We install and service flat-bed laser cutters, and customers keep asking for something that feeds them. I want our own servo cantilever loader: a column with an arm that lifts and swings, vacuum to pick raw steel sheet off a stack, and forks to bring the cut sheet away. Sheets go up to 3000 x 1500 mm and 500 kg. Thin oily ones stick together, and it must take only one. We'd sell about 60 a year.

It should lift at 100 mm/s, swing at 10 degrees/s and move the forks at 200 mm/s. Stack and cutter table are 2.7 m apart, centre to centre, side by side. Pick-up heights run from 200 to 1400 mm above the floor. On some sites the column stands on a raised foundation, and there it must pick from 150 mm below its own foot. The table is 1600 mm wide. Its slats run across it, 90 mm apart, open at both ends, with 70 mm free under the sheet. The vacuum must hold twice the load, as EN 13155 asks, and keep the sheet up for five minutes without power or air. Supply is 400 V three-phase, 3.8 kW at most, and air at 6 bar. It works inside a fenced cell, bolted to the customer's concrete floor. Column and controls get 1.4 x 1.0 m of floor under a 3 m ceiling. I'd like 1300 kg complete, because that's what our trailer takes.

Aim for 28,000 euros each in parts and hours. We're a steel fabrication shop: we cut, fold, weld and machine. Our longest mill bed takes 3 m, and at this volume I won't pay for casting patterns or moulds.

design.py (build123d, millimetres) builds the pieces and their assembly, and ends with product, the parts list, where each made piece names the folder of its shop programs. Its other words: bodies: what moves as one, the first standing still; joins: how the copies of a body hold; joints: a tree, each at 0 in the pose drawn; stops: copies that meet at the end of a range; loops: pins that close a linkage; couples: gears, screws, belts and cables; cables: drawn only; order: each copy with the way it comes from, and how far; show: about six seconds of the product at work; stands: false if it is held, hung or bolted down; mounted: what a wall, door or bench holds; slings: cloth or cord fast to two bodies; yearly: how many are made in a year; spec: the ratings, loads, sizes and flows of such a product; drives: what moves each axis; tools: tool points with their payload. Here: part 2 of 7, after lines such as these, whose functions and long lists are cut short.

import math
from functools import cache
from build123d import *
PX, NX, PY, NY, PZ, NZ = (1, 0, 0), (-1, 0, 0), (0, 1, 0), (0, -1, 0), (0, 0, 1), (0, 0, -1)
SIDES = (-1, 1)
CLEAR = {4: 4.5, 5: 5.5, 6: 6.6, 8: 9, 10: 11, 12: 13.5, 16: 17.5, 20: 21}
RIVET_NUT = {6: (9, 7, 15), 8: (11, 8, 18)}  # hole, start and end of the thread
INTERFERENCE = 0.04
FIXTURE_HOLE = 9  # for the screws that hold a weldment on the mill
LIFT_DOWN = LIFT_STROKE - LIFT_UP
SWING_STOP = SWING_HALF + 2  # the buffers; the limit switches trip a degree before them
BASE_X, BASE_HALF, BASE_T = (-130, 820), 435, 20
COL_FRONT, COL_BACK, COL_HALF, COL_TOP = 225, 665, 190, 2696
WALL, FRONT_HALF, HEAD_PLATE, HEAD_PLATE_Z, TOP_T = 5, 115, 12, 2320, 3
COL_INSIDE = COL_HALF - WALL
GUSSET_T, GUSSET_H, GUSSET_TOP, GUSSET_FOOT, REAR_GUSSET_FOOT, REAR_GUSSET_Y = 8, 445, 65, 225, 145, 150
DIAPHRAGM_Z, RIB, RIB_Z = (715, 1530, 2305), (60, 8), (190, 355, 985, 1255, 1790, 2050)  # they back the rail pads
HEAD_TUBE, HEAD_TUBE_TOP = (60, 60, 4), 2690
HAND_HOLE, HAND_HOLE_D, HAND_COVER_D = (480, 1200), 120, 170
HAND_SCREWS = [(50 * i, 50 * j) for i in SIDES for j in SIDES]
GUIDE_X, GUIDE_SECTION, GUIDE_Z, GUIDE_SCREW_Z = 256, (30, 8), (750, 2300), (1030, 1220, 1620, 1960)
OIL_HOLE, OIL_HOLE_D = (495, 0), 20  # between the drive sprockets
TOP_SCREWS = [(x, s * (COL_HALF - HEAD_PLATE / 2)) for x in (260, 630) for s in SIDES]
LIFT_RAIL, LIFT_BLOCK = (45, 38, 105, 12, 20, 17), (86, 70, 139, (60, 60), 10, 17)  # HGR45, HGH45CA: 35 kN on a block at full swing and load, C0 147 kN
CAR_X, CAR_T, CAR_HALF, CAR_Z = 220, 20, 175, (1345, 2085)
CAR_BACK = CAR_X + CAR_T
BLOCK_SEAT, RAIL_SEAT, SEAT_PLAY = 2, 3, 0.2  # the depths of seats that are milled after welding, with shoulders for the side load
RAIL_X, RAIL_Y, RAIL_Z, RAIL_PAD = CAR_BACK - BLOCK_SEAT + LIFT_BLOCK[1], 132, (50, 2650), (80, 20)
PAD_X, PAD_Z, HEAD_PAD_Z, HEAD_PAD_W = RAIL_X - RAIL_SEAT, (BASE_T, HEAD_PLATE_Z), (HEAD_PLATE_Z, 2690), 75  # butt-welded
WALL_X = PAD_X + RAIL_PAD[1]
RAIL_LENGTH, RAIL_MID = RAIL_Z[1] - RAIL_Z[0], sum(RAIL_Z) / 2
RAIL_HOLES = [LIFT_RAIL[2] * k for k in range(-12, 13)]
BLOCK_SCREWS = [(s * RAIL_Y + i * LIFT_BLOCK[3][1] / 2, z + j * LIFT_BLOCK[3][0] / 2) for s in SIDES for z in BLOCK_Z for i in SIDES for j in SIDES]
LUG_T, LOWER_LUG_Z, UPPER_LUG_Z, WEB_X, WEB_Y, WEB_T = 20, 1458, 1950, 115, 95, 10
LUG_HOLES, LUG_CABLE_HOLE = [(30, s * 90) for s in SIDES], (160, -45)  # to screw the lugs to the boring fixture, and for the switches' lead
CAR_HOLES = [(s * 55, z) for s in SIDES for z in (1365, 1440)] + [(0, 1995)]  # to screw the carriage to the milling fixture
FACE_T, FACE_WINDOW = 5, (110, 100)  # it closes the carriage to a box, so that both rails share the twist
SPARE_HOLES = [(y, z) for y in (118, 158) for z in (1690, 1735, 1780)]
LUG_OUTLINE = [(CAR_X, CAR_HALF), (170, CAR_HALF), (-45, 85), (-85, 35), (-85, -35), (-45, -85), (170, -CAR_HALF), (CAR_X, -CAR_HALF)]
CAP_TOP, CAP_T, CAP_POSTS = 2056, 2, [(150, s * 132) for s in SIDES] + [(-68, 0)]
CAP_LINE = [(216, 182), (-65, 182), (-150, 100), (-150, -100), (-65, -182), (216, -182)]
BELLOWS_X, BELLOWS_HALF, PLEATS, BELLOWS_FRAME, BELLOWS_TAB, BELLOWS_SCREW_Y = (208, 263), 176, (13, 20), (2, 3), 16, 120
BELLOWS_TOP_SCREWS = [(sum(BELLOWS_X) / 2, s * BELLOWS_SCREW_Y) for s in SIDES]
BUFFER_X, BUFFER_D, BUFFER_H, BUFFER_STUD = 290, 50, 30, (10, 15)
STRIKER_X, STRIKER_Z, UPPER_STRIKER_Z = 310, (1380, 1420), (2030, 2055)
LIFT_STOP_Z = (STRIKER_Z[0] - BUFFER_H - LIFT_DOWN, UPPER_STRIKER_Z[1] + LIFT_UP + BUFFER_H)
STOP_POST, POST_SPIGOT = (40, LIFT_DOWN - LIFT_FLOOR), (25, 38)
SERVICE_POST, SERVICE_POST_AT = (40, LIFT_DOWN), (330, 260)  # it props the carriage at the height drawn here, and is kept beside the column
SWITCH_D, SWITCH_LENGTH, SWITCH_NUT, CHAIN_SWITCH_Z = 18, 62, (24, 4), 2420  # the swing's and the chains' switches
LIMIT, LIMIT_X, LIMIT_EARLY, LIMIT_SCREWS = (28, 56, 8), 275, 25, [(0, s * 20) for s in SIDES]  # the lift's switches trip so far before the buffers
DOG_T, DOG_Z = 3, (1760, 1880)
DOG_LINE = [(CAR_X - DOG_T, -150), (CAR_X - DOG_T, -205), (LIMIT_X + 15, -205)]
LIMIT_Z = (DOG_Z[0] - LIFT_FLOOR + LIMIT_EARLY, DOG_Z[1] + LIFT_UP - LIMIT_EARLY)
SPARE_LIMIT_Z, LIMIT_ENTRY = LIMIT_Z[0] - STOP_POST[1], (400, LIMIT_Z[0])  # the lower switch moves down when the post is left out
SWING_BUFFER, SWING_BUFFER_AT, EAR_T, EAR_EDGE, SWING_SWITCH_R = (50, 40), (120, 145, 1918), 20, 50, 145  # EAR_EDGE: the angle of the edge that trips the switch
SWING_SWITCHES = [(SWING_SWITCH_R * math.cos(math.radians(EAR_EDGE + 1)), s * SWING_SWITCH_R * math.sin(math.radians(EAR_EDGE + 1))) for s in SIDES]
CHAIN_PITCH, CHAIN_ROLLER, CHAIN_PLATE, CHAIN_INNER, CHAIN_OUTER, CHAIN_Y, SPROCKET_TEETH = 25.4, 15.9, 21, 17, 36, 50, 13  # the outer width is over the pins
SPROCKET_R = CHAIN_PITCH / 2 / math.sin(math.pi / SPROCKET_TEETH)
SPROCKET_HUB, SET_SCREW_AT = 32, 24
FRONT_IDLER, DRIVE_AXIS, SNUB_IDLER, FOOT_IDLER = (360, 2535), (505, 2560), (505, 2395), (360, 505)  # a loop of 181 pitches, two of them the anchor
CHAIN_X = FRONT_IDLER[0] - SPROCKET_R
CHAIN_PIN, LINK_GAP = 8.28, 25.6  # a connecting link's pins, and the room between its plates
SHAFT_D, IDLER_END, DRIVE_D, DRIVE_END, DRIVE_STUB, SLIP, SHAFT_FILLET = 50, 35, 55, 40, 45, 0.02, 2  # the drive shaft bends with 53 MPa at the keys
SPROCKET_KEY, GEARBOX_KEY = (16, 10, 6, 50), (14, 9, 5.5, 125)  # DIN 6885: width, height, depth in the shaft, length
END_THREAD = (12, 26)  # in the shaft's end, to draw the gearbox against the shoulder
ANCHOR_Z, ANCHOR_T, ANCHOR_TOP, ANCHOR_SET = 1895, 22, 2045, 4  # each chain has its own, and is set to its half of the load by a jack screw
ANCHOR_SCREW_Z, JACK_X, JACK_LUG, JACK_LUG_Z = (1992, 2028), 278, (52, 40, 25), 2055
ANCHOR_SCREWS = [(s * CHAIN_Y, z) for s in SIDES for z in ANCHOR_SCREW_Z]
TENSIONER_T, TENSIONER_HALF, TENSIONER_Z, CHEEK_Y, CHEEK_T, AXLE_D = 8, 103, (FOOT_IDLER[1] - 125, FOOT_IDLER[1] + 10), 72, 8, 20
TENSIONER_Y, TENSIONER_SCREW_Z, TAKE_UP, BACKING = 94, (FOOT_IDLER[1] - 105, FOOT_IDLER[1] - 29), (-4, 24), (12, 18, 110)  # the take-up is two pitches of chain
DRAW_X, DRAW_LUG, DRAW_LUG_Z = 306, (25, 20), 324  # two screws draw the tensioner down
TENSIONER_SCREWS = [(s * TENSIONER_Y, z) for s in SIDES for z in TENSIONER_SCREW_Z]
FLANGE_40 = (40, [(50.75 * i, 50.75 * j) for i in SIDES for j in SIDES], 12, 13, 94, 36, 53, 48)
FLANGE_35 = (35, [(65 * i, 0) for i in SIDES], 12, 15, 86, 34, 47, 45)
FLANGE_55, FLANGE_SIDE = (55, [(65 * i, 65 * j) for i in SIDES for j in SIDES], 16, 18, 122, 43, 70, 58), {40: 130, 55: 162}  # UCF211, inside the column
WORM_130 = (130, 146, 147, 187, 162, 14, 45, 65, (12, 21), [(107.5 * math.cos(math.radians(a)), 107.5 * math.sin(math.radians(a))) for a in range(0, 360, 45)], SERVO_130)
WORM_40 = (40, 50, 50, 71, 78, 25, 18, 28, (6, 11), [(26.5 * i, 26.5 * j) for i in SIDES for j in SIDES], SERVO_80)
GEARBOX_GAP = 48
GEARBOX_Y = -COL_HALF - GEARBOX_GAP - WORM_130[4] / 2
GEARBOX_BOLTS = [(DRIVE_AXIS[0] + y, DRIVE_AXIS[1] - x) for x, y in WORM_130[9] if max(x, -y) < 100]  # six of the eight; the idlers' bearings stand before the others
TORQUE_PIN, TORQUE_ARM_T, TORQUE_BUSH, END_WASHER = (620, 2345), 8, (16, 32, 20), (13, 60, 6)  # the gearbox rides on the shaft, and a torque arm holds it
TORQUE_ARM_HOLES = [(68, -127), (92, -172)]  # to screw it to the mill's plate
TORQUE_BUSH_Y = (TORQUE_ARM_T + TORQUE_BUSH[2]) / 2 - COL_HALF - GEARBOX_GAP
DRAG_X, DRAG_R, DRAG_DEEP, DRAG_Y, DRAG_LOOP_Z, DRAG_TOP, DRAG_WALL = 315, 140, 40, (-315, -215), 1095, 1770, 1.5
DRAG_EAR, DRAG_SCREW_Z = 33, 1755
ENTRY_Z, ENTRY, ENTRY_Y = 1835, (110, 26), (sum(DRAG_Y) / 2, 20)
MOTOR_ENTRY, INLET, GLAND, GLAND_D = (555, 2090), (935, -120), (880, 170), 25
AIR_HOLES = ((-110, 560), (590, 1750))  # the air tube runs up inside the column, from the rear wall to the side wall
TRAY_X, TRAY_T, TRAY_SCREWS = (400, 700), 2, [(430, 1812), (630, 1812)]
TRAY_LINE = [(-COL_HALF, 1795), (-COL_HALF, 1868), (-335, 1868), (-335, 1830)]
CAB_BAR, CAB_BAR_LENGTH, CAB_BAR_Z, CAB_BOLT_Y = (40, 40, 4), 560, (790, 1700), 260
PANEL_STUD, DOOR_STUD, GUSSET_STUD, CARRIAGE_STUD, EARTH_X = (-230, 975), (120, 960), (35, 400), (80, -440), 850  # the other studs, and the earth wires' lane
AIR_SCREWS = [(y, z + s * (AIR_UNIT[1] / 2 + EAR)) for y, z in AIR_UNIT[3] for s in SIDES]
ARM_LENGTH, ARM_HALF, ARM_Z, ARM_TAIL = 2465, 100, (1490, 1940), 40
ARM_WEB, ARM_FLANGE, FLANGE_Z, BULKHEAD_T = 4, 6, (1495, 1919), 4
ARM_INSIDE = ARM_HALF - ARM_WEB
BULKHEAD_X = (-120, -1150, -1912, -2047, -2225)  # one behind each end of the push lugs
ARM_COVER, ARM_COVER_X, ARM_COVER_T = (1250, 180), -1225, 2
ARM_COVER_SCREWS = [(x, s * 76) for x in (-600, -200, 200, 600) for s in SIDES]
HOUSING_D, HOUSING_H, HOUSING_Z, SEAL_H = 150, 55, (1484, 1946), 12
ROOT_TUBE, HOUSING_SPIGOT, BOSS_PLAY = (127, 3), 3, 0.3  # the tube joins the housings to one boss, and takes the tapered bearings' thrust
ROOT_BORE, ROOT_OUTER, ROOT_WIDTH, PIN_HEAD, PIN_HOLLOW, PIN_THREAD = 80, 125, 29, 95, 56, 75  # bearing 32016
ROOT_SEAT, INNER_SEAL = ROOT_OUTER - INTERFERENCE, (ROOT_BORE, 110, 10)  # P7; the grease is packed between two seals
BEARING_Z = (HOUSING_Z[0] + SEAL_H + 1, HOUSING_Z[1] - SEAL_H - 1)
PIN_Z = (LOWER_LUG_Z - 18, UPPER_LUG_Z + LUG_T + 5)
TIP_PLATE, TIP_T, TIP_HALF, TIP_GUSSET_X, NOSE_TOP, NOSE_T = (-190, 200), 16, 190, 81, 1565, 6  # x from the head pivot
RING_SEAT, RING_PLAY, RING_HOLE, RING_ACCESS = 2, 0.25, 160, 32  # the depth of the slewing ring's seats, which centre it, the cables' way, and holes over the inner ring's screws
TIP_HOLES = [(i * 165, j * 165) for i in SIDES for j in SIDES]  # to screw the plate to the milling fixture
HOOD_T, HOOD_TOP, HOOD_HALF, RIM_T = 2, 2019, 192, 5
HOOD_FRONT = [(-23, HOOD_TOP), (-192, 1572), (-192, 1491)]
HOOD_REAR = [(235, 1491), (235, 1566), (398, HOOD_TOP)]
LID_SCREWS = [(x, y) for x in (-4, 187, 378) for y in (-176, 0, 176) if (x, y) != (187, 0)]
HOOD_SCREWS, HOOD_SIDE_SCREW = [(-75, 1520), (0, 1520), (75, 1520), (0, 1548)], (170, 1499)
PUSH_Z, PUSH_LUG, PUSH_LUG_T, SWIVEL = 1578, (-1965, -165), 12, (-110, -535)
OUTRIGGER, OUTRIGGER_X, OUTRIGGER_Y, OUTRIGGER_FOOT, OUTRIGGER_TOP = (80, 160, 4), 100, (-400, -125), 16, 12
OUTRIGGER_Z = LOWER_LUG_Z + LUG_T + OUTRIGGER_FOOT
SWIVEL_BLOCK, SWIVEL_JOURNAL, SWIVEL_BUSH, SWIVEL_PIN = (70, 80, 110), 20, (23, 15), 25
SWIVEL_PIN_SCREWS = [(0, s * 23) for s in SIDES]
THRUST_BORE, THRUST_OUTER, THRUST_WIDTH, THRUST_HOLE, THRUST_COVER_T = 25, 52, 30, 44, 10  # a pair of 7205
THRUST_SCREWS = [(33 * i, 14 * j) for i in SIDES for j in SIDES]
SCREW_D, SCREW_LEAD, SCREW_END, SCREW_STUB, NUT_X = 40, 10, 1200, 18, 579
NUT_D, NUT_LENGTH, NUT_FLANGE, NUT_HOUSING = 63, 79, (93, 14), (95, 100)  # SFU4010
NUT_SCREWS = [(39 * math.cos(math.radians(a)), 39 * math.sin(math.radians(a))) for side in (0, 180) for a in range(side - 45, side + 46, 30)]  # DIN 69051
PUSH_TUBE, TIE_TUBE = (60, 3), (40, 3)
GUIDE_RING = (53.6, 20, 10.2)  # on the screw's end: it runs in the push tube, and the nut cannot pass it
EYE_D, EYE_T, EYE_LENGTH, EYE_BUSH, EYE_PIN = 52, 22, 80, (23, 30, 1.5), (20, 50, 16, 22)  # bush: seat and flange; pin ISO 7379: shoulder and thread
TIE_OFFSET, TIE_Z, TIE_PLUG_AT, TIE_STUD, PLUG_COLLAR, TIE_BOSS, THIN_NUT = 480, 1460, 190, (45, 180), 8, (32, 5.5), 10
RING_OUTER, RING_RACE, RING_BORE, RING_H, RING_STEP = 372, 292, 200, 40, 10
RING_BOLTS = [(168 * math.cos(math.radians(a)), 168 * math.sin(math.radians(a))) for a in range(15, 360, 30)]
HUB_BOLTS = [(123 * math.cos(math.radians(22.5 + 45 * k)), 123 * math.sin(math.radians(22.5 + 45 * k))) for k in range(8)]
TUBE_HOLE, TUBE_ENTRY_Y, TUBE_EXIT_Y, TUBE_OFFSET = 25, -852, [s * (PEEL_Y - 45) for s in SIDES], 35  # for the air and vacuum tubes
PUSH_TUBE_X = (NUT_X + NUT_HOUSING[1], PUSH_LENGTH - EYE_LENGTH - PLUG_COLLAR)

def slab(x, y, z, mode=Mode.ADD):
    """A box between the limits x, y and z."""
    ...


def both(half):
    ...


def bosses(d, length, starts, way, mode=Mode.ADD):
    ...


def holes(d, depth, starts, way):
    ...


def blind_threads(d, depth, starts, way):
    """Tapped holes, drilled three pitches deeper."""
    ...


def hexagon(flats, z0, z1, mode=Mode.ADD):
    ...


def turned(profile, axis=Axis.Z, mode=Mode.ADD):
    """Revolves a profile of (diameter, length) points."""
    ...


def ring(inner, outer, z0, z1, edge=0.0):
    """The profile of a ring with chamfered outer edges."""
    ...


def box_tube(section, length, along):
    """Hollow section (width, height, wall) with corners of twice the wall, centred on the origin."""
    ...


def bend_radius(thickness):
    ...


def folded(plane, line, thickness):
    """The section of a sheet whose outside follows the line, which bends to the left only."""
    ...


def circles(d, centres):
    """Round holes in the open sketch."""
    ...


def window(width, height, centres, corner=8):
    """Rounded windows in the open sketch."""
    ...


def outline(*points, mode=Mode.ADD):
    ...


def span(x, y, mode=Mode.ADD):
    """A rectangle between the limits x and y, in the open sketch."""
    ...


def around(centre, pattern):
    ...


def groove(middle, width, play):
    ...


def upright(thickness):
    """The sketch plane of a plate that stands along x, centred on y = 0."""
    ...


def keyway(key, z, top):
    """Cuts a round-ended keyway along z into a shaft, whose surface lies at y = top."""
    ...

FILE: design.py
def make_side_wall(side):
    with BuildPart() as wall:
        with BuildSketch(upright(WALL)):
            span((COL_FRONT, COL_BACK), (BASE_T, HEAD_PLATE_Z))
            circles(CLEAR[6], [(GUIDE_X, z) for z in GUIDE_SCREW_Z])
            if side > 0:
                circles(HAND_HOLE_D, [HAND_HOLE])
                circles(5, around(HAND_HOLE, HAND_SCREWS))
            else:
                window(*ENTRY, [MOTOR_ENTRY])
                circles(5, TRAY_SCREWS + around((LIMIT_X, LIMIT_Z[0]), LIMIT_SCREWS) + around((LIMIT_X, SPARE_LIMIT_Z), LIMIT_SCREWS))
                circles(TUBE_HOLE, [AIR_HOLES[1], LIMIT_ENTRY])
        extrude(amount=WALL)
    return wall.part


def make_hand_hole_wall():
    return make_side_wall(1)


def make_motor_side_wall():
    return make_side_wall(-1)


def make_head_plate(side):
    with BuildPart() as plate:
        with BuildSketch(upright(HEAD_PLATE)):
            span((COL_FRONT, COL_BACK), (HEAD_PLATE_Z, COL_TOP))
            circles(SHAFT_D + 4, [FRONT_IDLER, SNUB_IDLER])
            circles(DRIVE_D + 12, [DRIVE_AXIS])
            circles(FLANGE_35[2], around(FRONT_IDLER, FLANGE_35[1]) + around(SNUB_IDLER, FLANGE_35[1]))
            if side > 0:
                circles(FLANGE_40[2], around(DRIVE_AXIS, FLANGE_40[1]))
            else:
                circles(CLEAR[FLANGE_55[2]], around(DRIVE_AXIS, FLANGE_55[1]))
                circles(5, around((LIMIT_X, LIMIT_Z[1]), LIMIT_SCREWS))
        extrude(amount=HEAD_PLATE)
        blind_threads(5, 12, [(x, 0, COL_TOP) for x, y in TOP_SCREWS if y > 0], NZ)
    return plate.part


def make_bearing_plate():
    return make_head_plate(1)


def make_gearbox_plate():
    return make_head_plate(-1)


def make_front_wall():
    """It laps behind the rail pads and ties them together."""
    with BuildPart() as wall:
        with BuildSketch(Plane.YZ):
            span(both(FRONT_HALF), (BASE_T, COL_TOP))
            window(62, 170, [(s * (CHAIN_Y + 7), FRONT_IDLER[1] + 5) for s in SIDES])  # 6 mm clear of chain and hub on each side
            window(2 * (CHEEK_Y + CHEEK_T + 5), 200, [(0, FOOT_IDLER[1])])  # with room for the cheeks' welds
            circles(CLEAR[8], TENSIONER_SCREWS)
            circles(SWITCH_D + 0.4, [(s * CHAIN_Y, CHAIN_SWITCH_Z) for s in SIDES])
        extrude(amount=WALL)
    return wall.part


def make_rear_wall():
    side = [(COL_INSIDE, BASE_T), (COL_INSIDE, HEAD_PLATE_Z), (COL_HALF - HEAD_PLATE, HEAD_PLATE_Z), (COL_HALF - HEAD_PLATE, COL_TOP)]
    with BuildPart() as wall:
        with BuildSketch(Plane.YZ):
            outline(*side, *[(-y, z) for y, z in reversed(side)])
            window(*ENTRY, [(ENTRY_Y[1], ENTRY_Z)])
            circles(TUBE_HOLE, [AIR_HOLES[0]])
            circles(RIVET_NUT[6][0], AIR_SCREWS)
        extrude(amount=WALL)
    return wall.part


def front_wall_notch():
    span((0, WALL), both(FRONT_HALF + 5), Mode.SUBTRACT)


def make_diaphragm():
    depth = COL_BACK - WALL - WALL_X
    with BuildPart() as plate:
        with BuildSketch() as plan:
            span((0, depth), both(COL_INSIDE))
            chamfer(plan.vertices(), 12)
            front_wall_notch()
            window(depth - 95, 270, [(depth / 2 + 12.5, 0)], 40)
        extrude(amount=WALL)
    return plate.part


def make_wall_rib():
    with BuildPart() as rib:
        with BuildSketch() as plan:
            span((0, RIB[0]), both(COL_INSIDE))
            chamfer(plan.vertices().group_by(Axis.X)[0], 8)
            front_wall_notch()
        extrude(amount=RIB[1])
    return rib.part


def make_head_tube():
    return make_frame_tube(HEAD_TUBE, 2 * (COL_HALF - HEAD_PLATE), "Y")


def make_backing_bar():
    with BuildPart() as bar:
        slab((0, BACKING[0]), both(BACKING[1] / 2), both(BACKING[2] / 2))
        holes(8, BACKING[0], [(0, 0, z - sum(TENSIONER_SCREW_Z) / 2) for z in TENSIONER_SCREW_Z], PX)
    return bar.part


def make_gusset(foot, top, height, thickness, heel=0, studs=()):
    with BuildPart() as gusset:
        with BuildSketch(upright(thickness)):
            outline(*([(0, heel), (heel, 0)] if heel else [(0, 0)]), (foot, 0), (foot, top / 4), (top, height), (0, height))
            if studs:
                circles(CLEAR[8], studs)
        extrude(amount=thickness)
    return gusset.part


def make_foot_gusset():
    return make_gusset(GUSSET_FOOT, GUSSET_TOP, GUSSET_H, GUSSET_T, 12)


def make_rear_gusset():
    return make_gusset(REAR_GUSSET_FOOT, GUSSET_TOP, GUSSET_H, GUSSET_T, 12, [GUSSET_STUD])


def make_stepped_gusset():
    """Cut back at the top, where the drag chain passes at the lowest lift"""
    with BuildPart() as gusset:
        add(make_foot_gusset())
        slab((-COL_HALF - DRAG_Y[1] - 5, GUSSET_FOOT), both(GUSSET_T), (DRAG_LOOP_Z - LIFT_DOWN / 2 - DRAG_R - BASE_T - 10, GUSSET_H), Mode.SUBTRACT)
    return gusset.part


def rail_seat(width, edge, ends):
    slab((PAD_X, WALL_X), (edge - width, edge), ends)
    slab((PAD_X, RAIL_X), groove(RAIL_Y, LIFT_RAIL[0], SEAT_PLAY), ends, Mode.SUBTRACT)
    holes(LIFT_RAIL[3], RAIL_PAD[1], [(PAD_X, RAIL_Y, RAIL_MID + z) for z in RAIL_HOLES if ends[0] < RAIL_MID + z < ends[1]], PX)


def make_rail_pad(side=1):
    """The column's corner post: its outer edge is welded to the side wall, so that the rail's load bends no thin plate."""
    with BuildPart() as pad:
        rail_seat(RAIL_PAD[0], COL_INSIDE, PAD_Z)
        if side < 0:
            mirror(about=Plane.XZ, mode=Mode.REPLACE)
    return pad.part


def make_mirrored_rail_pad():
    return make_rail_pad(-1)


def make_head_pad():
    with BuildPart() as pad:
        rail_seat(HEAD_PAD_W, COL_HALF - HEAD_PLATE, HEAD_PAD_Z)
    return pad.part


def make_lower_stop():
    with BuildPart() as stop:
        slab((-BUFFER_D / 2, WALL_X - BUFFER_X), both(BUFFER_D / 2), (BASE_T - LIFT_STOP_Z[0], 0))
        holes(POST_SPIGOT[0], LIFT_STOP_Z[0] - BASE_T, [(0, 0, 0)], NZ)
    return stop.part


def make_stop_post(size=STOP_POST):
    """It stands in the lower stop. The carriage is also lowered onto it for work on the chains or the lift drive."""
    (d, height), spigot, depth = size, POST_SPIGOT[0] - 0.1, POST_SPIGOT[1]
    with BuildPart() as post:
        turned([(0, -depth), (spigot - 3, -depth), (spigot, 1.5 - depth), (spigot, 0), (d, 0), (d, height), (0, height)])
    return post.part


def make_service_post():
    """For work under the head it takes the stop post's place, with the lower bellows off."""
    return make_stop_post(SERVICE_POST)


def make_post_socket():
    with BuildPart() as socket:
        turned(ring(POST_SPIGOT[0], 45, 0, LIFT_STOP_Z[0] - BASE_T))
        holes(8, 45, [(0, 0, 20)], PY)
    return socket.part


def make_upper_stop():
    """The buffer's stud goes in at z = 0."""
    with BuildPart() as stop:
        slab((-BUFFER_D / 2, WALL_X - BUFFER_X), both(BUFFER_D / 2), (0, HEAD_TUBE_TOP - LIFT_STOP_Z[1]))
        blind_threads(BUFFER_STUD[0], BUFFER_STUD[1] + 5, [(0, 0, 0)], PZ)
    return stop.part


def make_cabinet_bar():
    with BuildPart() as bar:
        box_tube(CAB_BAR, CAB_BAR_LENGTH, "Y")
        holes(RIVET_NUT[8][0], CAB_BAR[2], [(CAB_BAR[0] / 2, s * CAB_BOLT_Y, 0) for s in SIDES], NX)
    return bar.part


def make_drag_chain_foot():
    with BuildPart() as foot:
        slab(both(DRAG_EAR + 12), (0, -COL_HALF - DRAG_Y[1]), both(15))
        holes(6, -COL_HALF - DRAG_Y[1], [(s * DRAG_EAR, 0, 0) for s in SIDES], PY)
    return foot.part


def make_bellows_guide():
    with BuildPart() as guide:
        slab(both(GUIDE_SECTION[0] / 2), both(GUIDE_SECTION[1] / 2), GUIDE_Z)
        holes(6, GUIDE_SECTION[1], [(0, -GUIDE_SECTION[1] / 2, z) for z in GUIDE_SCREW_Z], PY)
    return guide.part


def make_top_plate():
    with BuildPart() as plate:
        with BuildSketch():
            span((BELLOWS_X[0], COL_BACK), both(COL_HALF + 2))
            circles(CLEAR[5], TOP_SCREWS + BELLOWS_TOP_SCREWS)
            circles(OIL_HOLE_D, [OIL_HOLE])
        extrude(amount=TOP_T)
    return plate.part


def make_hole_plug(hole, wall):
    with BuildPart() as plug:
        turned([(0, 2), (hole + 2, 2), (hole + 5, 0), (hole, 0), (hole, -wall), (hole + 0.8, -wall), (hole - 1, -wall - 5), (hole - 3, -wall - 5), (hole - 3, 0), (0, 0)])
    return plug.part


def make_hand_hole_cover():
    with BuildPart() as cover:
        with BuildSketch(upright(2)):
            Circle(HAND_COVER_D / 2)
            circles(CLEAR[5], HAND_SCREWS)
        extrude(amount=2)
    return cover.part


def make_cable_tray():
    with BuildPart() as tray:
        extrude(folded(Plane.YZ.offset(TRAY_X[0]), TRAY_LINE, TRAY_T), amount=TRAY_X[1] - TRAY_X[0])
        holes(CLEAR[5], TRAY_T, [(x, -COL_HALF, z) for x, z in TRAY_SCREWS], NY)
    return tray.part


def switch_body():
    turned([(0, 0), (SWITCH_D, 0), (SWITCH_D, 14 - SWITCH_LENGTH), (12, 12 - SWITCH_LENGTH), (12, -SWITCH_LENGTH), (0, -SWITCH_LENGTH)])


def make_limit_switch():
    with BuildPart() as switch:
        with BuildSketch():
            RectangleRounded(*LIMIT[:2], 3)
            circles(CLEAR[5], LIMIT_SCREWS)
        extrude(amount=LIMIT[2])
    return switch.part


def make_swing_switch():
    with BuildPart() as switch:
        switch_body()
    return switch.part


def make_chain_switch():
    """Its sprung shoe leans on the loaded run, and comes out if that goes slack or breaks; the plunger is drawn in one with it"""
    reach = WALL_X - CHAIN_X - CHAIN_PLATE / 2
    with BuildPart() as switch:
        switch_body()
        hexagon(SWITCH_NUT[0], 0, SWITCH_NUT[1])
        slab(both(CHAIN_PITCH), both(CHAIN_OUTER / 2), (SWITCH_NUT[1], reach))
        chamfer(switch.edges().group_by(Axis.Z)[-1].filter_by(Axis.Y), 2)
    return switch.part


def make_bellows(length, lower):
    """Pleats that rise from the carriage's edge, with a tab that is screwed to its face. Their stiffeners, which run on the rails, are left off, simplified
    The lower cover draws itself shut. Its end frame hooks under the guides, which pull it open; below them it rides on as a closed pack."""
    folds, (front, back), (first, last) = 2 * PLEATS[not lower], BELLOWS_X, BELLOWS_FRAME
    zigzag = [(front + (back - front - 2) * (k % 2), first + (length - first - last) * k / folds) for k in range(folds + 1)]
    with BuildPart() as bellows:
        with BuildSketch(upright(2 * BELLOWS_HALF)):
            outline(*zigzag, *[(x + 2, z) for x, z in reversed(zigzag)])
            span(BELLOWS_X, (0, first))
            span(BELLOWS_X, (length - last, length))
            span((CAR_X - 2, CAR_X), (-BELLOWS_TAB, 0))
        extrude(amount=2 * BELLOWS_HALF)
        holes(CLEAR[5], 2, [(CAR_X, s * BELLOWS_SCREW_Y, -BELLOWS_TAB / 2) for s in SIDES], NX)
        if lower:
            slab((GUIDE_X - GUIDE_SECTION[0] / 2, back), both(COL_INSIDE - 1), (length - last, length))
        else:
            holes(5, last, [(x, y, length) for x, y in BELLOWS_TOP_SCREWS], NZ)
    return bellows.part


def make_drag_chain():
    rise, width = DRAG_TOP - DRAG_LOOP_Z, DRAG_Y[1] - DRAG_Y[0]
    with BuildPart() as chain:
        for wall, mode in ((0, Mode.ADD), (DRAG_WALL, Mode.SUBTRACT)):
            with BuildSketch(Plane.XZ.offset(wall)):
                with Locations((0, rise)):
                    SlotCenterToCenter(2 * rise, 2 * DRAG_R + DRAG_DEEP - 2 * wall, rotation=90)
                    SlotCenterToCenter(2 * rise, 2 * DRAG_R - DRAG_DEEP + 2 * wall, rotation=90, mode=Mode.SUBTRACT)
                span(both(2 * DRAG_R), (rise, 3 * rise), Mode.SUBTRACT)
            extrude(amount=width - 2 * wall, mode=mode)
        for s in SIDES:
            slab((s * DRAG_R - DRAG_EAR - 10, s * DRAG_R + DRAG_EAR + 10), (-DRAG_WALL, 0), (rise - 30, rise))
        holes(CLEAR[6], DRAG_WALL, [(s * DRAG_R + k * DRAG_EAR, 0, DRAG_SCREW_Z - DRAG_LOOP_Z) for s in SIDES for k in SIDES], NY)
    return chain.part


# Lift drive


def make_sprocket(bore, key=None, hub=SPROCKET_HUB):
    """The teeth are centred on z = 0. The keyway points at a roller seat, so that two run in phase back to back. Without a long hub it is an idler, with a ball bearing."""
    with BuildPart() as sprocket:
        with BuildSketch(Plane.XY.offset(-8)):
            Circle(SPROCKET_R + 5)
            with PolarLocations(SPROCKET_R, SPROCKET_TEETH, start_angle=90):
                Circle(CHAIN_ROLLER / 2 + 0.2, mode=Mode.SUBTRACT)
                outline((-3, -7.4), (8, -12), (8, 12), (-3, 7.4), mode=Mode.SUBTRACT)
        extrude(amount=16)
        bosses(2 * SPROCKET_R - CHAIN_PLATE - 0.1, hub + CHAIN_OUTER / 2, [(0, 0, -CHAIN_OUTER / 2)], PZ)
        holes(bore, 2 * SPROCKET_HUB, [(0, 0, -SPROCKET_HUB)], PZ)
        if key:
            slab(both(key[0] / 2), (0, bore / 2 + key[1] - key[2] + 0.2), both(SPROCKET_HUB), Mode.SUBTRACT)
        if hub == SPROCKET_HUB:
            holes(8, SPROCKET_R, [(0, 0, SET_SCREW_AT)], PY)
    return sprocket.part


CHAIN_WHEELS = [(FRONT_IDLER, 1), (DRIVE_AXIS, 1), (SNUB_IDLER, -1), (FOOT_IDLER, 1)]  # 1: inside the loop


def chain_runs(offset):
    """Start, end and heading of each straight run, at that offset outside the pitch line."""
    runs = []
    for (a, side_a), (b, side_b) in zip(CHAIN_WHEELS, CHAIN_WHEELS[1:] + CHAIN_WHEELS[:1]):
        gap = Vector(b) - Vector(a)
        heading = math.atan2(gap.Y, gap.X) - math.asin((side_a - side_b) * SPROCKET_R / gap.length)
        normal = Vector(-math.sin(heading), math.cos(heading))
        runs.append((Vector(a) + normal * (side_a * SPROCKET_R + offset), Vector(b) + normal * (side_b * SPROCKET_R + offset), heading))
    return runs


def make_lift_chain():
    """With a connecting link at each end. The other link plates are drawn as two bands, and the rollers on the long runs only"""
    with BuildPart() as chain:
        with BuildSketch(Plane.XZ.offset(CHAIN_INNER / 2), Plane.XZ.offset(-CHAIN_OUTER / 2)):
            for offset, mode in ((CHAIN_PLATE / 2, Mode.ADD), (-CHAIN_PLATE / 2, Mode.SUBTRACT)):
                runs = chain_runs(offset)
                with BuildLine():
                    for (start, end, heading), following in zip(runs, runs[1:] + runs[:1]):
                        Line(start, end)
                        TangentArc(end, following[0], tangent=(math.cos(heading), math.sin(heading)))
                make_face(mode=mode)
        extrude(amount=(CHAIN_OUTER - CHAIN_INNER) / 2)
        rollers = [start + (end - start).normalized() * CHAIN_PITCH * k for start, end, _ in chain_runs(0)[2:] for k in range(2, int((end - start).length / CHAIN_PITCH) - 1)]
        rollers = [p for p in rollers if (p - Vector(CHAIN_X, ANCHOR_Z)).length > 2 * CHAIN_PITCH]
        bosses(CHAIN_ROLLER, CHAIN_INNER, [(p.X, -CHAIN_INNER / 2, p.Y) for p in rollers], PY)
        across = (CHAIN_X - CHAIN_PLATE, CHAIN_X + CHAIN_PLATE)
        slab(across, both(LINK_GAP / 2), groove(ANCHOR_Z, 4 * CHAIN_PITCH, -CHAIN_PLATE), Mode.SUBTRACT)
        slab(across, both(CHAIN_OUTER / 2), groove(ANCHOR_Z, 2 * CHAIN_PITCH, -CHAIN_PLATE), Mode.SUBTRACT)
        bosses(CHAIN_PIN, CHAIN_OUTER, [(CHAIN_X, -CHAIN_OUTER / 2, ANCHOR_Z + s * CHAIN_PITCH) for s in SIDES], PY)
    return chain.part


def stepped_shaft(steps, start):
    """Three steps of (diameter, end), the middle one the thickest, with lead-in chamfers and a fillet at each shoulder."""
    (d1, z1), (d2, z2), (d3, z3) = ((d - SLIP, z) for d, z in steps)
    profile = [(0, start), (d1 - 2, start), (d1, start + 1), (d1, z1), (d2 - 2, z1), (d2, z1 + 1), (d2, z2 - 1), (d2 - 2, z2), (d3, z2), (d3, z3 - 1), (d3 - 2, z3), (0, z3)]
    with BuildSketch(Plane.XZ) as section:
        outline(*[(d / 2, z) for d, z in profile])
        fillet([section.vertices().sort_by_distance((d / 2, z, 0))[0] for d, z in ((d1, z1), (d3, z2))], SHAFT_FILLET)
    revolve(section.sketch, Axis.Z)


IDLER_SHAFT = [(IDLER_END, -COL_HALF - 1), (SHAFT_D, COL_HALF + 1), (IDLER_END, COL_HALF + FLANGE_35[7])], -COL_HALF - FLANGE_35[7]
HUB_END = WORM_130[4] / 2 - 1 - GEARBOX_Y
DRIVE_SHAFT = [(DRIVE_END, -COL_HALF - 1), (DRIVE_D, COL_HALF + GEARBOX_GAP + 1), (DRIVE_STUB, HUB_END - 2)], -COL_HALF - FLANGE_40[7]
DRIVE_KEYS = [(SPROCKET_KEY, s * (CHAIN_Y + 7), DRIVE_D / 2) for s in SIDES] + [(GEARBOX_KEY, -GEARBOX_Y - 2, DRIVE_STUB / 2)]


def make_idler_shaft():
    with BuildPart() as shaft:
        stepped_shaft(*IDLER_SHAFT)
    return shaft.part


def make_drive_shaft():
    with BuildPart() as shaft:
        stepped_shaft(*DRIVE_SHAFT)
        blind_threads(*END_THREAD, [(0, 0, HUB_END - 2)], NZ)
        for key, z, top in DRIVE_KEYS:
            keyway(key, z, top)
    return shaft.part


def make_tube(d, wall, length):
    with BuildPart() as tube:
        with BuildSketch():
            Circle(d / 2)
            circles(d - 2 * wall, [(0, 0)])
        extrude(amount=length)
    return tube.part


def make_torque_arm():
    """Its origin is the drive shaft's axis."""
    pin, disc, eye = Vector(TORQUE_PIN) - Vector(DRIVE_AXIS), 120, TORQUE_BUSH[1] / 2 + 12
    side = Vector(-pin.Y, pin.X).normalized()
    with BuildPart() as arm:
        with BuildSketch(upright(TORQUE_ARM_T)):
            Circle(disc)
            outline(side * -70, pin - side * eye, pin + side * eye, side * 70)
            with Locations(pin):
                Circle(eye)
            circles(176, [(0, 0)])
            circles(CLEAR[WORM_130[8][0]], around((-DRIVE_AXIS[0], -DRIVE_AXIS[1]), GEARBOX_BOLTS))
            circles(TORQUE_BUSH[1], [pin])
            circles(FIXTURE_HOLE, TORQUE_ARM_HOLES)
        extrude(amount=TORQUE_ARM_T)
    return arm.part


def make_tapped_boss(d, height, thread, depth=None):
    """Round bar that is welded on at z = 0, and tapped from its other end."""
    with BuildPart() as boss:
        bosses(d, height, [(0, 0, 0)], PZ)
        (blind_threads if depth else holes)(thread, depth or height, [(0, 0, height)], NZ)
    return boss.part


def make_torque_boss():
    return make_tapped_boss(36, -COL_HALF - TORQUE_BUSH_Y, TORQUE_BUSH[0])


def make_end_washer():
    with BuildPart() as washer:
        with BuildSketch():
            Circle(END_WASHER[1] / 2)
            circles(END_WASHER[0], [(0, 0)])
        extrude(amount=END_WASHER[2])
    return washer.part


def make_lug_block(x, width, height, hole):
    """Flat bar between the limits x, with an upright hole at the origin."""
    with BuildPart() as lug:
        slab(x, both(width / 2), (0, height))
        holes(hole, height, [(0, 0, 0)], PZ)
    return lug.part


def make_tensioner_lug():
    return make_lug_block((-11, WALL_X - TENSIONER_T - DRAW_X), *DRAW_LUG, 10)


def make_wall_lug():
    return make_lug_block((-11, WALL_X - DRAW_X), *DRAW_LUG, CLEAR[10])


def make_jack_lug():
    return make_lug_block((CAR_BACK - JACK_X, CAR_BACK + JACK_LUG[0] - JACK_X), *JACK_LUG[1:], 12)


def make_tensioner_plate():
    with BuildPart() as plate:
        with BuildSketch(Plane.YZ):
            span(both(TENSIONER_HALF), TENSIONER_Z)
            span(both(CHEEK_Y), (FOOT_IDLER[1] - 68, TENSIONER_Z[1]), Mode.SUBTRACT)
            with Locations(*around((0, sum(TAKE_UP) / 2), TENSIONER_SCREWS)):
                SlotCenterToCenter(TAKE_UP[1] - TAKE_UP[0], CLEAR[8], rotation=90, mode=Mode.SUBTRACT)
        extrude(amount=TENSIONER_T)
    return plate.part


def make_tensioner_cheek():
    with BuildPart() as cheek:
        with BuildSketch(upright(CHEEK_T)) as side:
            outline((WALL_X - FOOT_IDLER[0], -60), (26, -26), (26, 26), (WALL_X - FOOT_IDLER[0], 26))
            fillet(side.vertices().group_by(Axis.X)[-1], 14)
            circles(AXLE_D, [(0, 0)])
        extrude(amount=CHEEK_T)
        holes(5, 26, [(0, 0, 0)], PX)
    return cheek.part


def make_tensioner_axle():
    with BuildPart() as axle:
        turned(ring(0, AXLE_D - SLIP, *both(CHEEK_Y + CHEEK_T + 2), 1))
    return axle.part


def make_idler_spacer():
    return make_tube(27, 3, 2 * (2 * CHAIN_Y - CHEEK_Y) - 0.6)


def make_chain_anchor():
    """Its tongue stands in for an inner link, and takes the chain's own connecting links; its screws lie above the upper lug, under the cap."""
    line, top, wide = CHAIN_X - CAR_BACK, ANCHOR_TOP - ANCHOR_Z, JACK_X + 10 - CAR_BACK
    with BuildPart() as anchor:
        with BuildSketch(upright(ANCHOR_T)) as side:
            outline((0, top), (0, 25), (35, -18), (line, -18), (line, 18), (wide - 10, 18), (wide - 10, top - 50), (wide, top - 30), (wide, top))
            fillet(side.vertices().sort_by_distance((wide - 10, 18, 0))[0], 10)
            with Locations((line, 0)):
                SlotCenterToCenter(2 * CHAIN_PITCH, CHAIN_PLATE - 1, rotation=90)
            circles(8.4, [(line, s * CHAIN_PITCH) for s in SIDES])
        extrude(amount=ANCHOR_T)
        blind_threads(12, 22, [(0, 0, z - ANCHOR_Z) for z in ANCHOR_SCREW_Z], PX)
    return anchor.part


# Carriage


BLOCK_SHOULDER = RAIL_Y - LIFT_BLOCK[0] / 2


def make_carriage_plate():
    with BuildPart() as plate:
        with BuildSketch(Plane.YZ):
            span(both(CAR_HALF), CAR_Z)
            circles(CLEAR[LIFT_BLOCK[4]], BLOCK_SCREWS)
            with Locations(*ANCHOR_SCREWS):
                SlotCenterToCenter(2 * ANCHOR_SET, 14.5, rotation=90, mode=Mode.SUBTRACT)
            circles(5, [(s * BELLOWS_SCREW_Y, z) for s in SIDES for z in (CAR_Z[0] + BELLOWS_TAB / 2, CAR_Z[1] - BELLOWS_TAB / 2)])
            circles(FIXTURE_HOLE, CAR_HOLES + SPARE_HOLES)
        extrude(amount=CAR_T)
        for s in SIDES:
            slab((CAR_T - BLOCK_SEAT, CAR_T), (s * BLOCK_SHOULDER, s * CAR_HALF), CAR_Z, Mode.SUBTRACT)
    return plate.part


def make_lug(bore, switches=()):
    with BuildPart() as lug:
        with BuildSketch():
            outline(*LUG_OUTLINE)
            circles(bore, [(0, 0)])
            circles(FIXTURE_HOLE, LUG_HOLES)
            if switches:
                circles(SWITCH_D, switches)
                circles(22, [LUG_CABLE_HOLE])
        extrude(amount=LUG_T)
    return lug.part


def make_lower_lug():
    return make_lug(ROOT_BORE)


def make_upper_lug():
    return make_lug(PIN_HEAD, SWING_SWITCHES)


def make_plain_plate(length, height, thickness):
    """Stands along x from the origin."""
    with BuildPart() as plate:
        with BuildSketch(upright(thickness)):
            span((0, length), (0, height))
        extrude(amount=thickness)
    return plate.part


def make_carriage_web():
    with BuildPart() as web:
        with BuildSketch(upright(WEB_T)):
            span((WEB_X, CAR_X), (LOWER_LUG_Z + LUG_T, UPPER_LUG_Z))
            window(44, 100, [(DRAG_X - DRAG_R, ENTRY_Z + 5)], 15)  # for the cables
        extrude(amount=WEB_T)
    return web.part


def make_carriage_face():
    with BuildPart() as face:
        with BuildSketch(Plane.YZ):
            span(both(WEB_Y - WEB_T / 2), (LOWER_LUG_Z + LUG_T, UPPER_LUG_Z))
            window(*FACE_WINDOW, [(-20, ENTRY_Z)], 25)
        extrude(amount=FACE_T)
    return face.part


def make_striker():
    with BuildPart() as striker:
        slab((CAR_BACK, STRIKER_X), both(BUFFER_D / 2), STRIKER_Z)
        blind_threads(BUFFER_STUD[0], BUFFER_STUD[1] + 5, [(BUFFER_X, 0, STRIKER_Z[0])], PZ)
    return striker.part


def make_upper_striker():
    with BuildPart() as striker:
        slab((CAR_BACK, STRIKER_X), both(BUFFER_D / 2), UPPER_STRIKER_Z)
    return striker.part


def make_switch_dog():
    with BuildPart() as dog:
        extrude(folded(Plane.XY.offset(DOG_Z[0]), DOG_LINE, DOG_T), amount=DOG_Z[1] - DOG_Z[0])
    return dog.part


def make_swing_stop():
    return make_tapped_boss(45, CAR_X - SWING_BUFFER_AT[0] - SWING_BUFFER[1], BUFFER_STUD[0], BUFFER_STUD[1] + 5)


def make_cap_post():
    return make_tapped_boss(20, CAP_TOP - UPPER_LUG_Z - LUG_T, 6, 13)


def make_cap_skirt():
    with BuildPart() as skirt:
        extrude(folded(Plane.XY, CAP_LINE, CAP_T), amount=CAP_TOP - UPPER_LUG_Z + 2)
    return skirt.part


def make_cap_lid():
    with BuildPart() as lid:
        with BuildSketch() as plan:
            outline(*CAP_LINE)
            fillet(plan.vertices().filter_by_position(Axis.X, -200, 0), bend_radius(CAP_T) + CAP_T)
            circles(CLEAR[6], CAP_POSTS)
        extrude(amount=CAP_T)
    return lid.part


def make_outrigger_tube():
    with BuildPart() as tube:
        box_tube(OUTRIGGER, OUTRIGGER_Y[1] - OUTRIGGER_Y[0], "Y")
    return tube.part


def make_outrigger_web():
    return make_plain_plate(CAR_X - OUTRIGGER_X + OUTRIGGER[0] / 2, OUTRIGGER[1], 8)


def outrigger_outline(*end):
    outline((CAR_X, -100), (CAR_X, DRAG_Y[1] + 2), (146, DRAG_Y[1] + 2), *end, (SWIVEL[0] - 20, SWIVEL[1] - 38), (SWIVEL[0] - 38, SWIVEL[1] - 15), (SWIVEL[0] - 38, SWIVEL[1] + 15), (SWIVEL[0] - 20, SWIVEL[1] + 38), (-20, -445), (54, -390), (54, -125), (100, -100))


def make_outrigger_foot():
    with BuildPart() as plate:
        with BuildSketch():
            outrigger_outline((146, -430), (30, -525))
            circles(TIE_BOSS[0], [(0, -TIE_OFFSET)])
            circles(24, [SWIVEL])
        extrude(amount=OUTRIGGER_FOOT)
    return plate.part


def make_outrigger_top():
    with BuildPart() as plate:
        with BuildSketch():
            outrigger_outline((146, -660), (54, -660), (54, -540), (20, -520))
            circles(SWIVEL_PIN, [SWIVEL])
            circles(6, around(SWIVEL, SWIVEL_PIN_SCREWS))
            circles(CLEAR[8], [CARRIAGE_STUD])
        extrude(amount=OUTRIGGER_TOP)
    return plate.part


def make_drag_chain_post():
    with BuildPart() as post:
        with BuildSketch(upright(8)):
            span(both(DRAG_EAR + 10), (OUTRIGGER_Z + OUTRIGGER[1] + OUTRIGGER_TOP, DRAG_TOP))
            circles(6, [(s * DRAG_EAR, DRAG_SCREW_Z) for s in SIDES])
        extrude(amount=8)
    return post.part

# Swing joint


def make_root_pin():
    foot, top = PIN_Z
    length, seat, thread = top - foot, BEARING_Z[1] - foot, LOWER_LUG_Z + 1 - foot
    d, head = ROOT_BORE - 0.03, PIN_HEAD - 0.04
    with BuildPart() as pin:
        turned([(PIN_HOLLOW, 0), (PIN_THREAD - 3, 0), (PIN_THREAD, 1.5), (PIN_THREAD, thread), (PIN_THREAD - 3, thread), (PIN_THREAD - 3, thread + 4), (d - 2, thread + 4), (d, thread + 5),
                (d, seat), (head - 2, seat), (head, seat + 2), (head, length - 1), (head - 2, length), (PIN_HOLLOW, length)])
    return pin.part


def make_root_spacer():
    with BuildPart() as spacer:
        turned(ring(ROOT_BORE + 0.05, PIN_HEAD - 0.04, 0, BEARING_Z[0] - LOWER_LUG_Z - LUG_T, 1))
    return spacer.part


def make_root_housing(bore=ROOT_SEAT):
    seat, end, stock = SEAL_H + 1 + ROOT_WIDTH, HOUSING_H + HOUSING_SPIGOT, ROOT_SEAT - bore
    outside, spigot, seal = HOUSING_D - BOSS_PLAY, ROOT_TUBE[0] - 2 * ROOT_TUBE[1] - BOSS_PLAY, INNER_SEAL[1] - stock
    with BuildPart() as housing:
        turned([(ROOT_SEAT + 2, 0), (outside - 2, 0), (outside, 1), (outside, HOUSING_H - 1), (outside - 2, HOUSING_H), (spigot, HOUSING_H), (spigot, end - 1), (spigot - 2, end),
                (seal, end), (seal, seat), (bore, seat), (bore, 1 + stock / 2)])
    return housing.part


def make_root_tube():
    return make_tube(*ROOT_TUBE, HOUSING_Z[1] - HOUSING_Z[0] - 2 * HOUSING_H)


def make_bearing_cone():
    """With its rollers."""
    with BuildPart() as cone:
        turned([(ROOT_BORE, 0), (104, 0), (104, 7), (116.9, 7), (107.9, ROOT_WIDTH - 1), (ROOT_BORE, ROOT_WIDTH - 1)])
    return cone.part


def make_bearing_cup():
    with BuildPart() as cup:
        turned([(117, 7), (ROOT_OUTER, 7), (ROOT_OUTER, ROOT_WIDTH), (108, ROOT_WIDTH), (108, ROOT_WIDTH - 1)])
    return cup.part


def make_lip_seal(shaft, outer, height):
    """The lip is drawn a little into the shaft that it presses on."""
    lip, rim = shaft - 0.4, outer + INTERFERENCE
    with BuildPart() as seal:
        turned([(shaft + 3, 0), (rim, 0), (rim, height), (outer - 4, height), (outer - 4, 3), (shaft + 7, 3), (shaft + 5, height - 2), (lip, height - 3), (lip, height - 4)])
    return seal.part


# Arm


def make_arm_web():
    nose, (low, top) = TIP_PLATE[0] - ARM_LENGTH + NOSE_T, ARM_Z
    with BuildPart() as web:
        with BuildSketch(upright(ARM_WEB)):
            outline((ARM_TAIL, low), (ARM_TAIL, top), (nose + 150, top), (nose, NOSE_TOP), (nose, low + TIP_T), (TIP_PLATE[1] - ARM_LENGTH, low + TIP_T), (TIP_PLATE[1] - ARM_LENGTH, low))
        extrude(amount=ARM_WEB)
    return web.part


def make_arm_flange(end, cover):
    with BuildPart() as flange:
        with BuildSketch() as plan:
            span((end, ARM_INSIDE), both(ARM_INSIDE))
            fillet(plan.vertices().group_by(Axis.X)[-1], ARM_INSIDE - 6)
            circles(HOUSING_D, [(0, 0)])
            if cover:
                window(260, 90, [(ARM_COVER_X + s * 400, 0) for s in SIDES], 40)
                circles(6, around((ARM_COVER_X, 0), ARM_COVER_SCREWS))
        extrude(amount=ARM_FLANGE)
    return flange.part


def make_bottom_flange():
    return make_arm_flange(TIP_PLATE[1] - ARM_LENGTH, False)


def make_top_flange():
    return make_arm_flange(BULKHEAD_X[-1] - 10, True)


def make_bulkhead():
    height = FLANGE_Z[1] - FLANGE_Z[0] - ARM_FLANGE
    with BuildPart() as plate:
        with BuildSketch(Plane.YZ) as face:
            span(both(ARM_INSIDE), (0, height))
            chamfer(face.vertices(), 10)
            window(120, 220, [(0, height - 145)], 25)
        extrude(amount=BULKHEAD_T)
    return plate.part


def make_tip_plate():
    with BuildPart() as plate:
        with BuildSketch() as plan:
            span(TIP_PLATE, both(TIP_HALF))
            chamfer(plan.vertices(), 10)
            circles(RING_HOLE, [(0, 0)])
            circles(CLEAR[16], RING_BOLTS)
            circles(FIXTURE_HOLE, TIP_HOLES)
            with PolarLocations(math.hypot(*HUB_BOLTS[0]), 4):  # each lies over two of the screws in turn, as the arm swings
                Circle(RING_ACCESS / 2, mode=Mode.SUBTRACT)
        extrude(amount=TIP_T + RING_SEAT)
        holes(RING_OUTER + RING_PLAY, RING_SEAT, [(0, 0, 0)], PZ)
        for s in SIDES:
            blind_threads(6, 12, [(HOOD_SIDE_SCREW[0], s * TIP_HALF, HOOD_SIDE_SCREW[1] - ARM_Z[0] + RING_SEAT)], (0, -s, 0))
    return plate.part


def make_tip_gusset():
    return make_gusset(TIP_HALF - ARM_HALF - 8, 20, 200, 8)


def make_nose_plate():
    with BuildPart() as plate:
        with BuildSketch(Plane.YZ):
            span(both(ARM_HALF), (ARM_Z[0] + TIP_T, NOSE_TOP))
            circles(6, HOOD_SCREWS)
        extrude(amount=NOSE_T)
    return plate.part


def make_push_lug():
    """The two are welded on a gauge, and then drilled and reamed in line."""
    reach = -PUSH_LUG[1] - ARM_HALF
    with BuildPart() as lug:
        with BuildSketch() as plan:
            outline((-85, reach), (-25, -28), (25, -28), (60, reach))
            fillet(plan.vertices().group_by(Axis.Y)[0], 24)
            circles(EYE_PIN[0], [(0, 0)])
        extrude(amount=PUSH_LUG_T)
    return lug.part


def make_stop_ear():
    """It is welded to the web at the height of the top flange. At the end of the swing its tip lies square on the buffer."""
    (x, y, _), half, edge = SWING_BUFFER_AT, SWING_BUFFER[0] / 2, Vector(1, 0).rotate(Axis.Z, EAR_EDGE + SWING_STOP)
    tip = [Vector(*p).rotate(Axis.Z, SWING_STOP) for p in ((x, y - half + 5), (x, y + half - 5), (x - 15, y + half))]
    with BuildPart() as ear:
        with BuildSketch():
            outline((BULKHEAD_X[0], ARM_HALF), edge * (ARM_HALF / edge.Y), edge * (SWING_SWITCH_R + 12), *tip)
        extrude(amount=EAR_T / 2, both=True)
    return ear.part


def make_arm_cover():
    with BuildPart() as cover:
        with BuildSketch():
            RectangleRounded(*ARM_COVER, 5)
            circles(CLEAR[6], ARM_COVER_SCREWS)
        extrude(amount=ARM_COVER_T)
    return cover.part


def make_hood_side():
    with BuildPart() as side:
        with BuildSketch(upright(HOOD_T)):
            outline(*HOOD_FRONT, *HOOD_REAR)
            circles(CLEAR[6], [HOOD_SIDE_SCREW])
        extrude(amount=HOOD_T)
    return side.part


HOOD_FRONT_LINE = [(HOOD_FRONT[0][0] - 0.4, HOOD_TOP - 1), *HOOD_FRONT[1:]]
HOOD_REAR_LINE = [(HOOD_REAR[2][0] - HOOD_T - 0.4, HOOD_TOP - 1), *[(x - HOOD_T, z) for x, z in HOOD_REAR[1::-1]]]


def make_hood_front():
    with BuildPart() as front:
        extrude(folded(upright(2 * TIP_HALF), HOOD_FRONT_LINE, HOOD_T), amount=2 * TIP_HALF)
        holes(CLEAR[6], HOOD_T, [(HOOD_FRONT[2][0], y, z) for y, z in HOOD_SCREWS], PX)
    return front.part


def make_hood_rear():
    with BuildPart() as rear:
        extrude(folded(upright(2 * TIP_HALF), HOOD_REAR_LINE, HOOD_T), amount=2 * TIP_HALF)
        slope = (Vector(HOOD_REAR_LINE[0]) - Vector(HOOD_REAR_LINE[1])).normalized()
        with BuildSketch(Plane((HOOD_REAR_LINE[0][0], 0, HOOD_REAR_LINE[0][1]), x_dir=PY, z_dir=(slope.Y, 0, -slope.X))):
            span(both(ARM_HALF + 1.5), (-600, -80))
        extrude(amount=60, both=True, mode=Mode.SUBTRACT)
    return rear.part


def make_hood_rim():
    with BuildPart() as rim:
        with BuildSketch():
            span((HOOD_FRONT[0][0] + 3, HOOD_REAR[2][0] - 4), both(TIP_HALF))
            window(350, 320, [(LID_SCREWS[3][0], 0)], 15)
            circles(5, LID_SCREWS)
        extrude(amount=RIM_T)
    return rim.part


def make_hood_lid():
    with BuildPart() as lid:
        with BuildSketch():
            span((HOOD_FRONT[0][0], HOOD_REAR[2][0]), both(HOOD_HALF))
            circles(CLEAR[5], LID_SCREWS)
        extrude(amount=HOOD_T)
    return lid.part


# Swing actuator and tie rod


def make_swivel_block():
    """The screw's axis is z; the swivel pins enter along y."""
    length, width, height = SWIVEL_BLOCK
    with BuildPart() as block:
        Box(width, height, length)
        holes(THRUST_OUTER, THRUST_WIDTH, [(0, 0, length / 2)], NZ)
        holes(THRUST_HOLE, length, [(0, 0, length / 2)], NZ)
        blind_threads(6, 13, [(x, y, length / 2) for x, y in THRUST_SCREWS], NZ)
        holes(CLEAR[6], length, [(x, y, -length / 2) for x, y in WORM_40[9]], PZ)
        for s in SIDES:
            holes(SWIVEL_BUSH[0], SWIVEL_BUSH[1] + 2, [(0, s * height / 2, 0)], (0, -s, 0))
    return block.part


def make_thrust_cover():
    with BuildPart() as cover:
        with BuildSketch():
            RectangleRounded(*SWIVEL_BLOCK[1:], 5)
            circles(THRUST_HOLE, [(0, 0)])
            circles(CLEAR[6], THRUST_SCREWS + WORM_40[9])
        extrude(amount=THRUST_COVER_T)
    return cover.part


def swivel_journal(shoulder):
    d = SWIVEL_JOURNAL - 0.05
    return [(d, shoulder), (d, shoulder + SWIVEL_BUSH[1] - 1), (d - 2, shoulder + SWIVEL_BUSH[1]), (0, shoulder + SWIVEL_BUSH[1])]


def make_lower_swivel_pin():
    shoulder = PUSH_Z - SWIVEL_BLOCK[2] / 2 - OUTRIGGER_Z - 0.1
    with BuildPart() as pin:
        turned([(0, -OUTRIGGER_FOOT + 2), (21.9, -OUTRIGGER_FOOT + 2), (23.9, -OUTRIGGER_FOOT + 3), (23.9, 0), (36, 0), (36, shoulder), *swivel_journal(shoulder)])
    return pin.part


def make_upper_swivel_pin():
    shoulder = OUTRIGGER_Z + OUTRIGGER[1] + OUTRIGGER_TOP - PUSH_Z - SWIVEL_BLOCK[2] / 2 - 0.6
    with BuildPart() as pin:
        turned([(0, -8), (58, -8), (60, -7), (60, 0), (SWIVEL_PIN - 0.05, 0), (SWIVEL_PIN - 0.05, shoulder - 0.5), (SWIVEL_PIN - 1, shoulder), *swivel_journal(shoulder)])
        holes(CLEAR[6], 8, [(x, y, 0) for x, y in SWIVEL_PIN_SCREWS], NZ)
    return pin.part


SCREW_KEY = (6, 6, 3.5, 50)


def make_ball_screw():
    """Bought with its ends machined, and its key; the ball track is left off"""
    seat = SWIVEL_BLOCK[0] / 2
    with BuildPart() as screw:
        turned([(0, -108), (SCREW_STUB, -108), (SCREW_STUB, -8), (THRUST_BORE, -8), (THRUST_BORE, seat), (32, seat), (32, seat + 12), (SCREW_D, seat + 14), (SCREW_D, SCREW_END - 2), (SCREW_D - 4, SCREW_END), (0, SCREW_END)])
        holes(10, 24, [(0, 0, SCREW_END)], NZ)
        slab((-SCREW_STUB / 2 - SCREW_KEY[1] + SCREW_KEY[2], 0), both(SCREW_KEY[0] / 2), (-100, -100 + SCREW_KEY[3]))
    return screw.part


def make_guide_ring():
    with BuildPart() as guide:
        turned(ring(GUIDE_RING[2], GUIDE_RING[0], 0, GUIDE_RING[1], 1.5))
    return guide.part


def make_ball_nut():
    with BuildPart() as nut:
        turned([(SCREW_D + 0.1, -NUT_FLANGE[1]), (NUT_FLANGE[0], -NUT_FLANGE[1]), (NUT_FLANGE[0], 0), (NUT_D - 0.04, 0), (NUT_D - 0.04, NUT_LENGTH), (SCREW_D + 0.1, NUT_LENGTH)])
        holes(CLEAR[8], NUT_FLANGE[1], [(x, y, 0) for x, y in NUT_SCREWS], NZ)
    return nut.part


def make_nut_housing():
    (d, length), bore = NUT_HOUSING, PUSH_TUBE[0] - 2 * PUSH_TUBE[1]
    with BuildPart() as housing:
        turned([(NUT_D + 2, 0), (d - 2, 0), (d, 1), (d, 28), (78, 32), (78, length - 2), (74, length), (bore, length), (bore, NUT_LENGTH + 3), (NUT_D, NUT_LENGTH + 3), (NUT_D, 1)])
        blind_threads(8, 18, [(x, y, 0) for x, y in NUT_SCREWS], PZ)
    return housing.part


def make_push_tube():
    return make_tube(*PUSH_TUBE, PUSH_TUBE_X[1] - PUSH_TUBE_X[0])


def make_push_plug():
    d, inside = PUSH_TUBE[0], PUSH_TUBE[0] - 2 * PUSH_TUBE[1] - 0.4
    with BuildPart() as plug:
        turned([(0, -15), (inside - 2, -15), (inside, -14), (inside, 0), (d, 0), (d, PLUG_COLLAR - 1), (d - 2, PLUG_COLLAR), (0, PLUG_COLLAR)])
    return plug.part


def make_push_eye():
    """A plain eye on an upright pin: it keeps tube and nut from turning with the screw."""
    with BuildPart() as eye:
        with BuildSketch():
            Circle(EYE_D / 2)
            outline((0, -EYE_D / 2), (EYE_LENGTH, -22), (EYE_LENGTH, 22), (0, EYE_D / 2))
            circles(EYE_BUSH[0], [(0, 0)])
        extrude(amount=EYE_T / 2, both=True)
    return eye.part
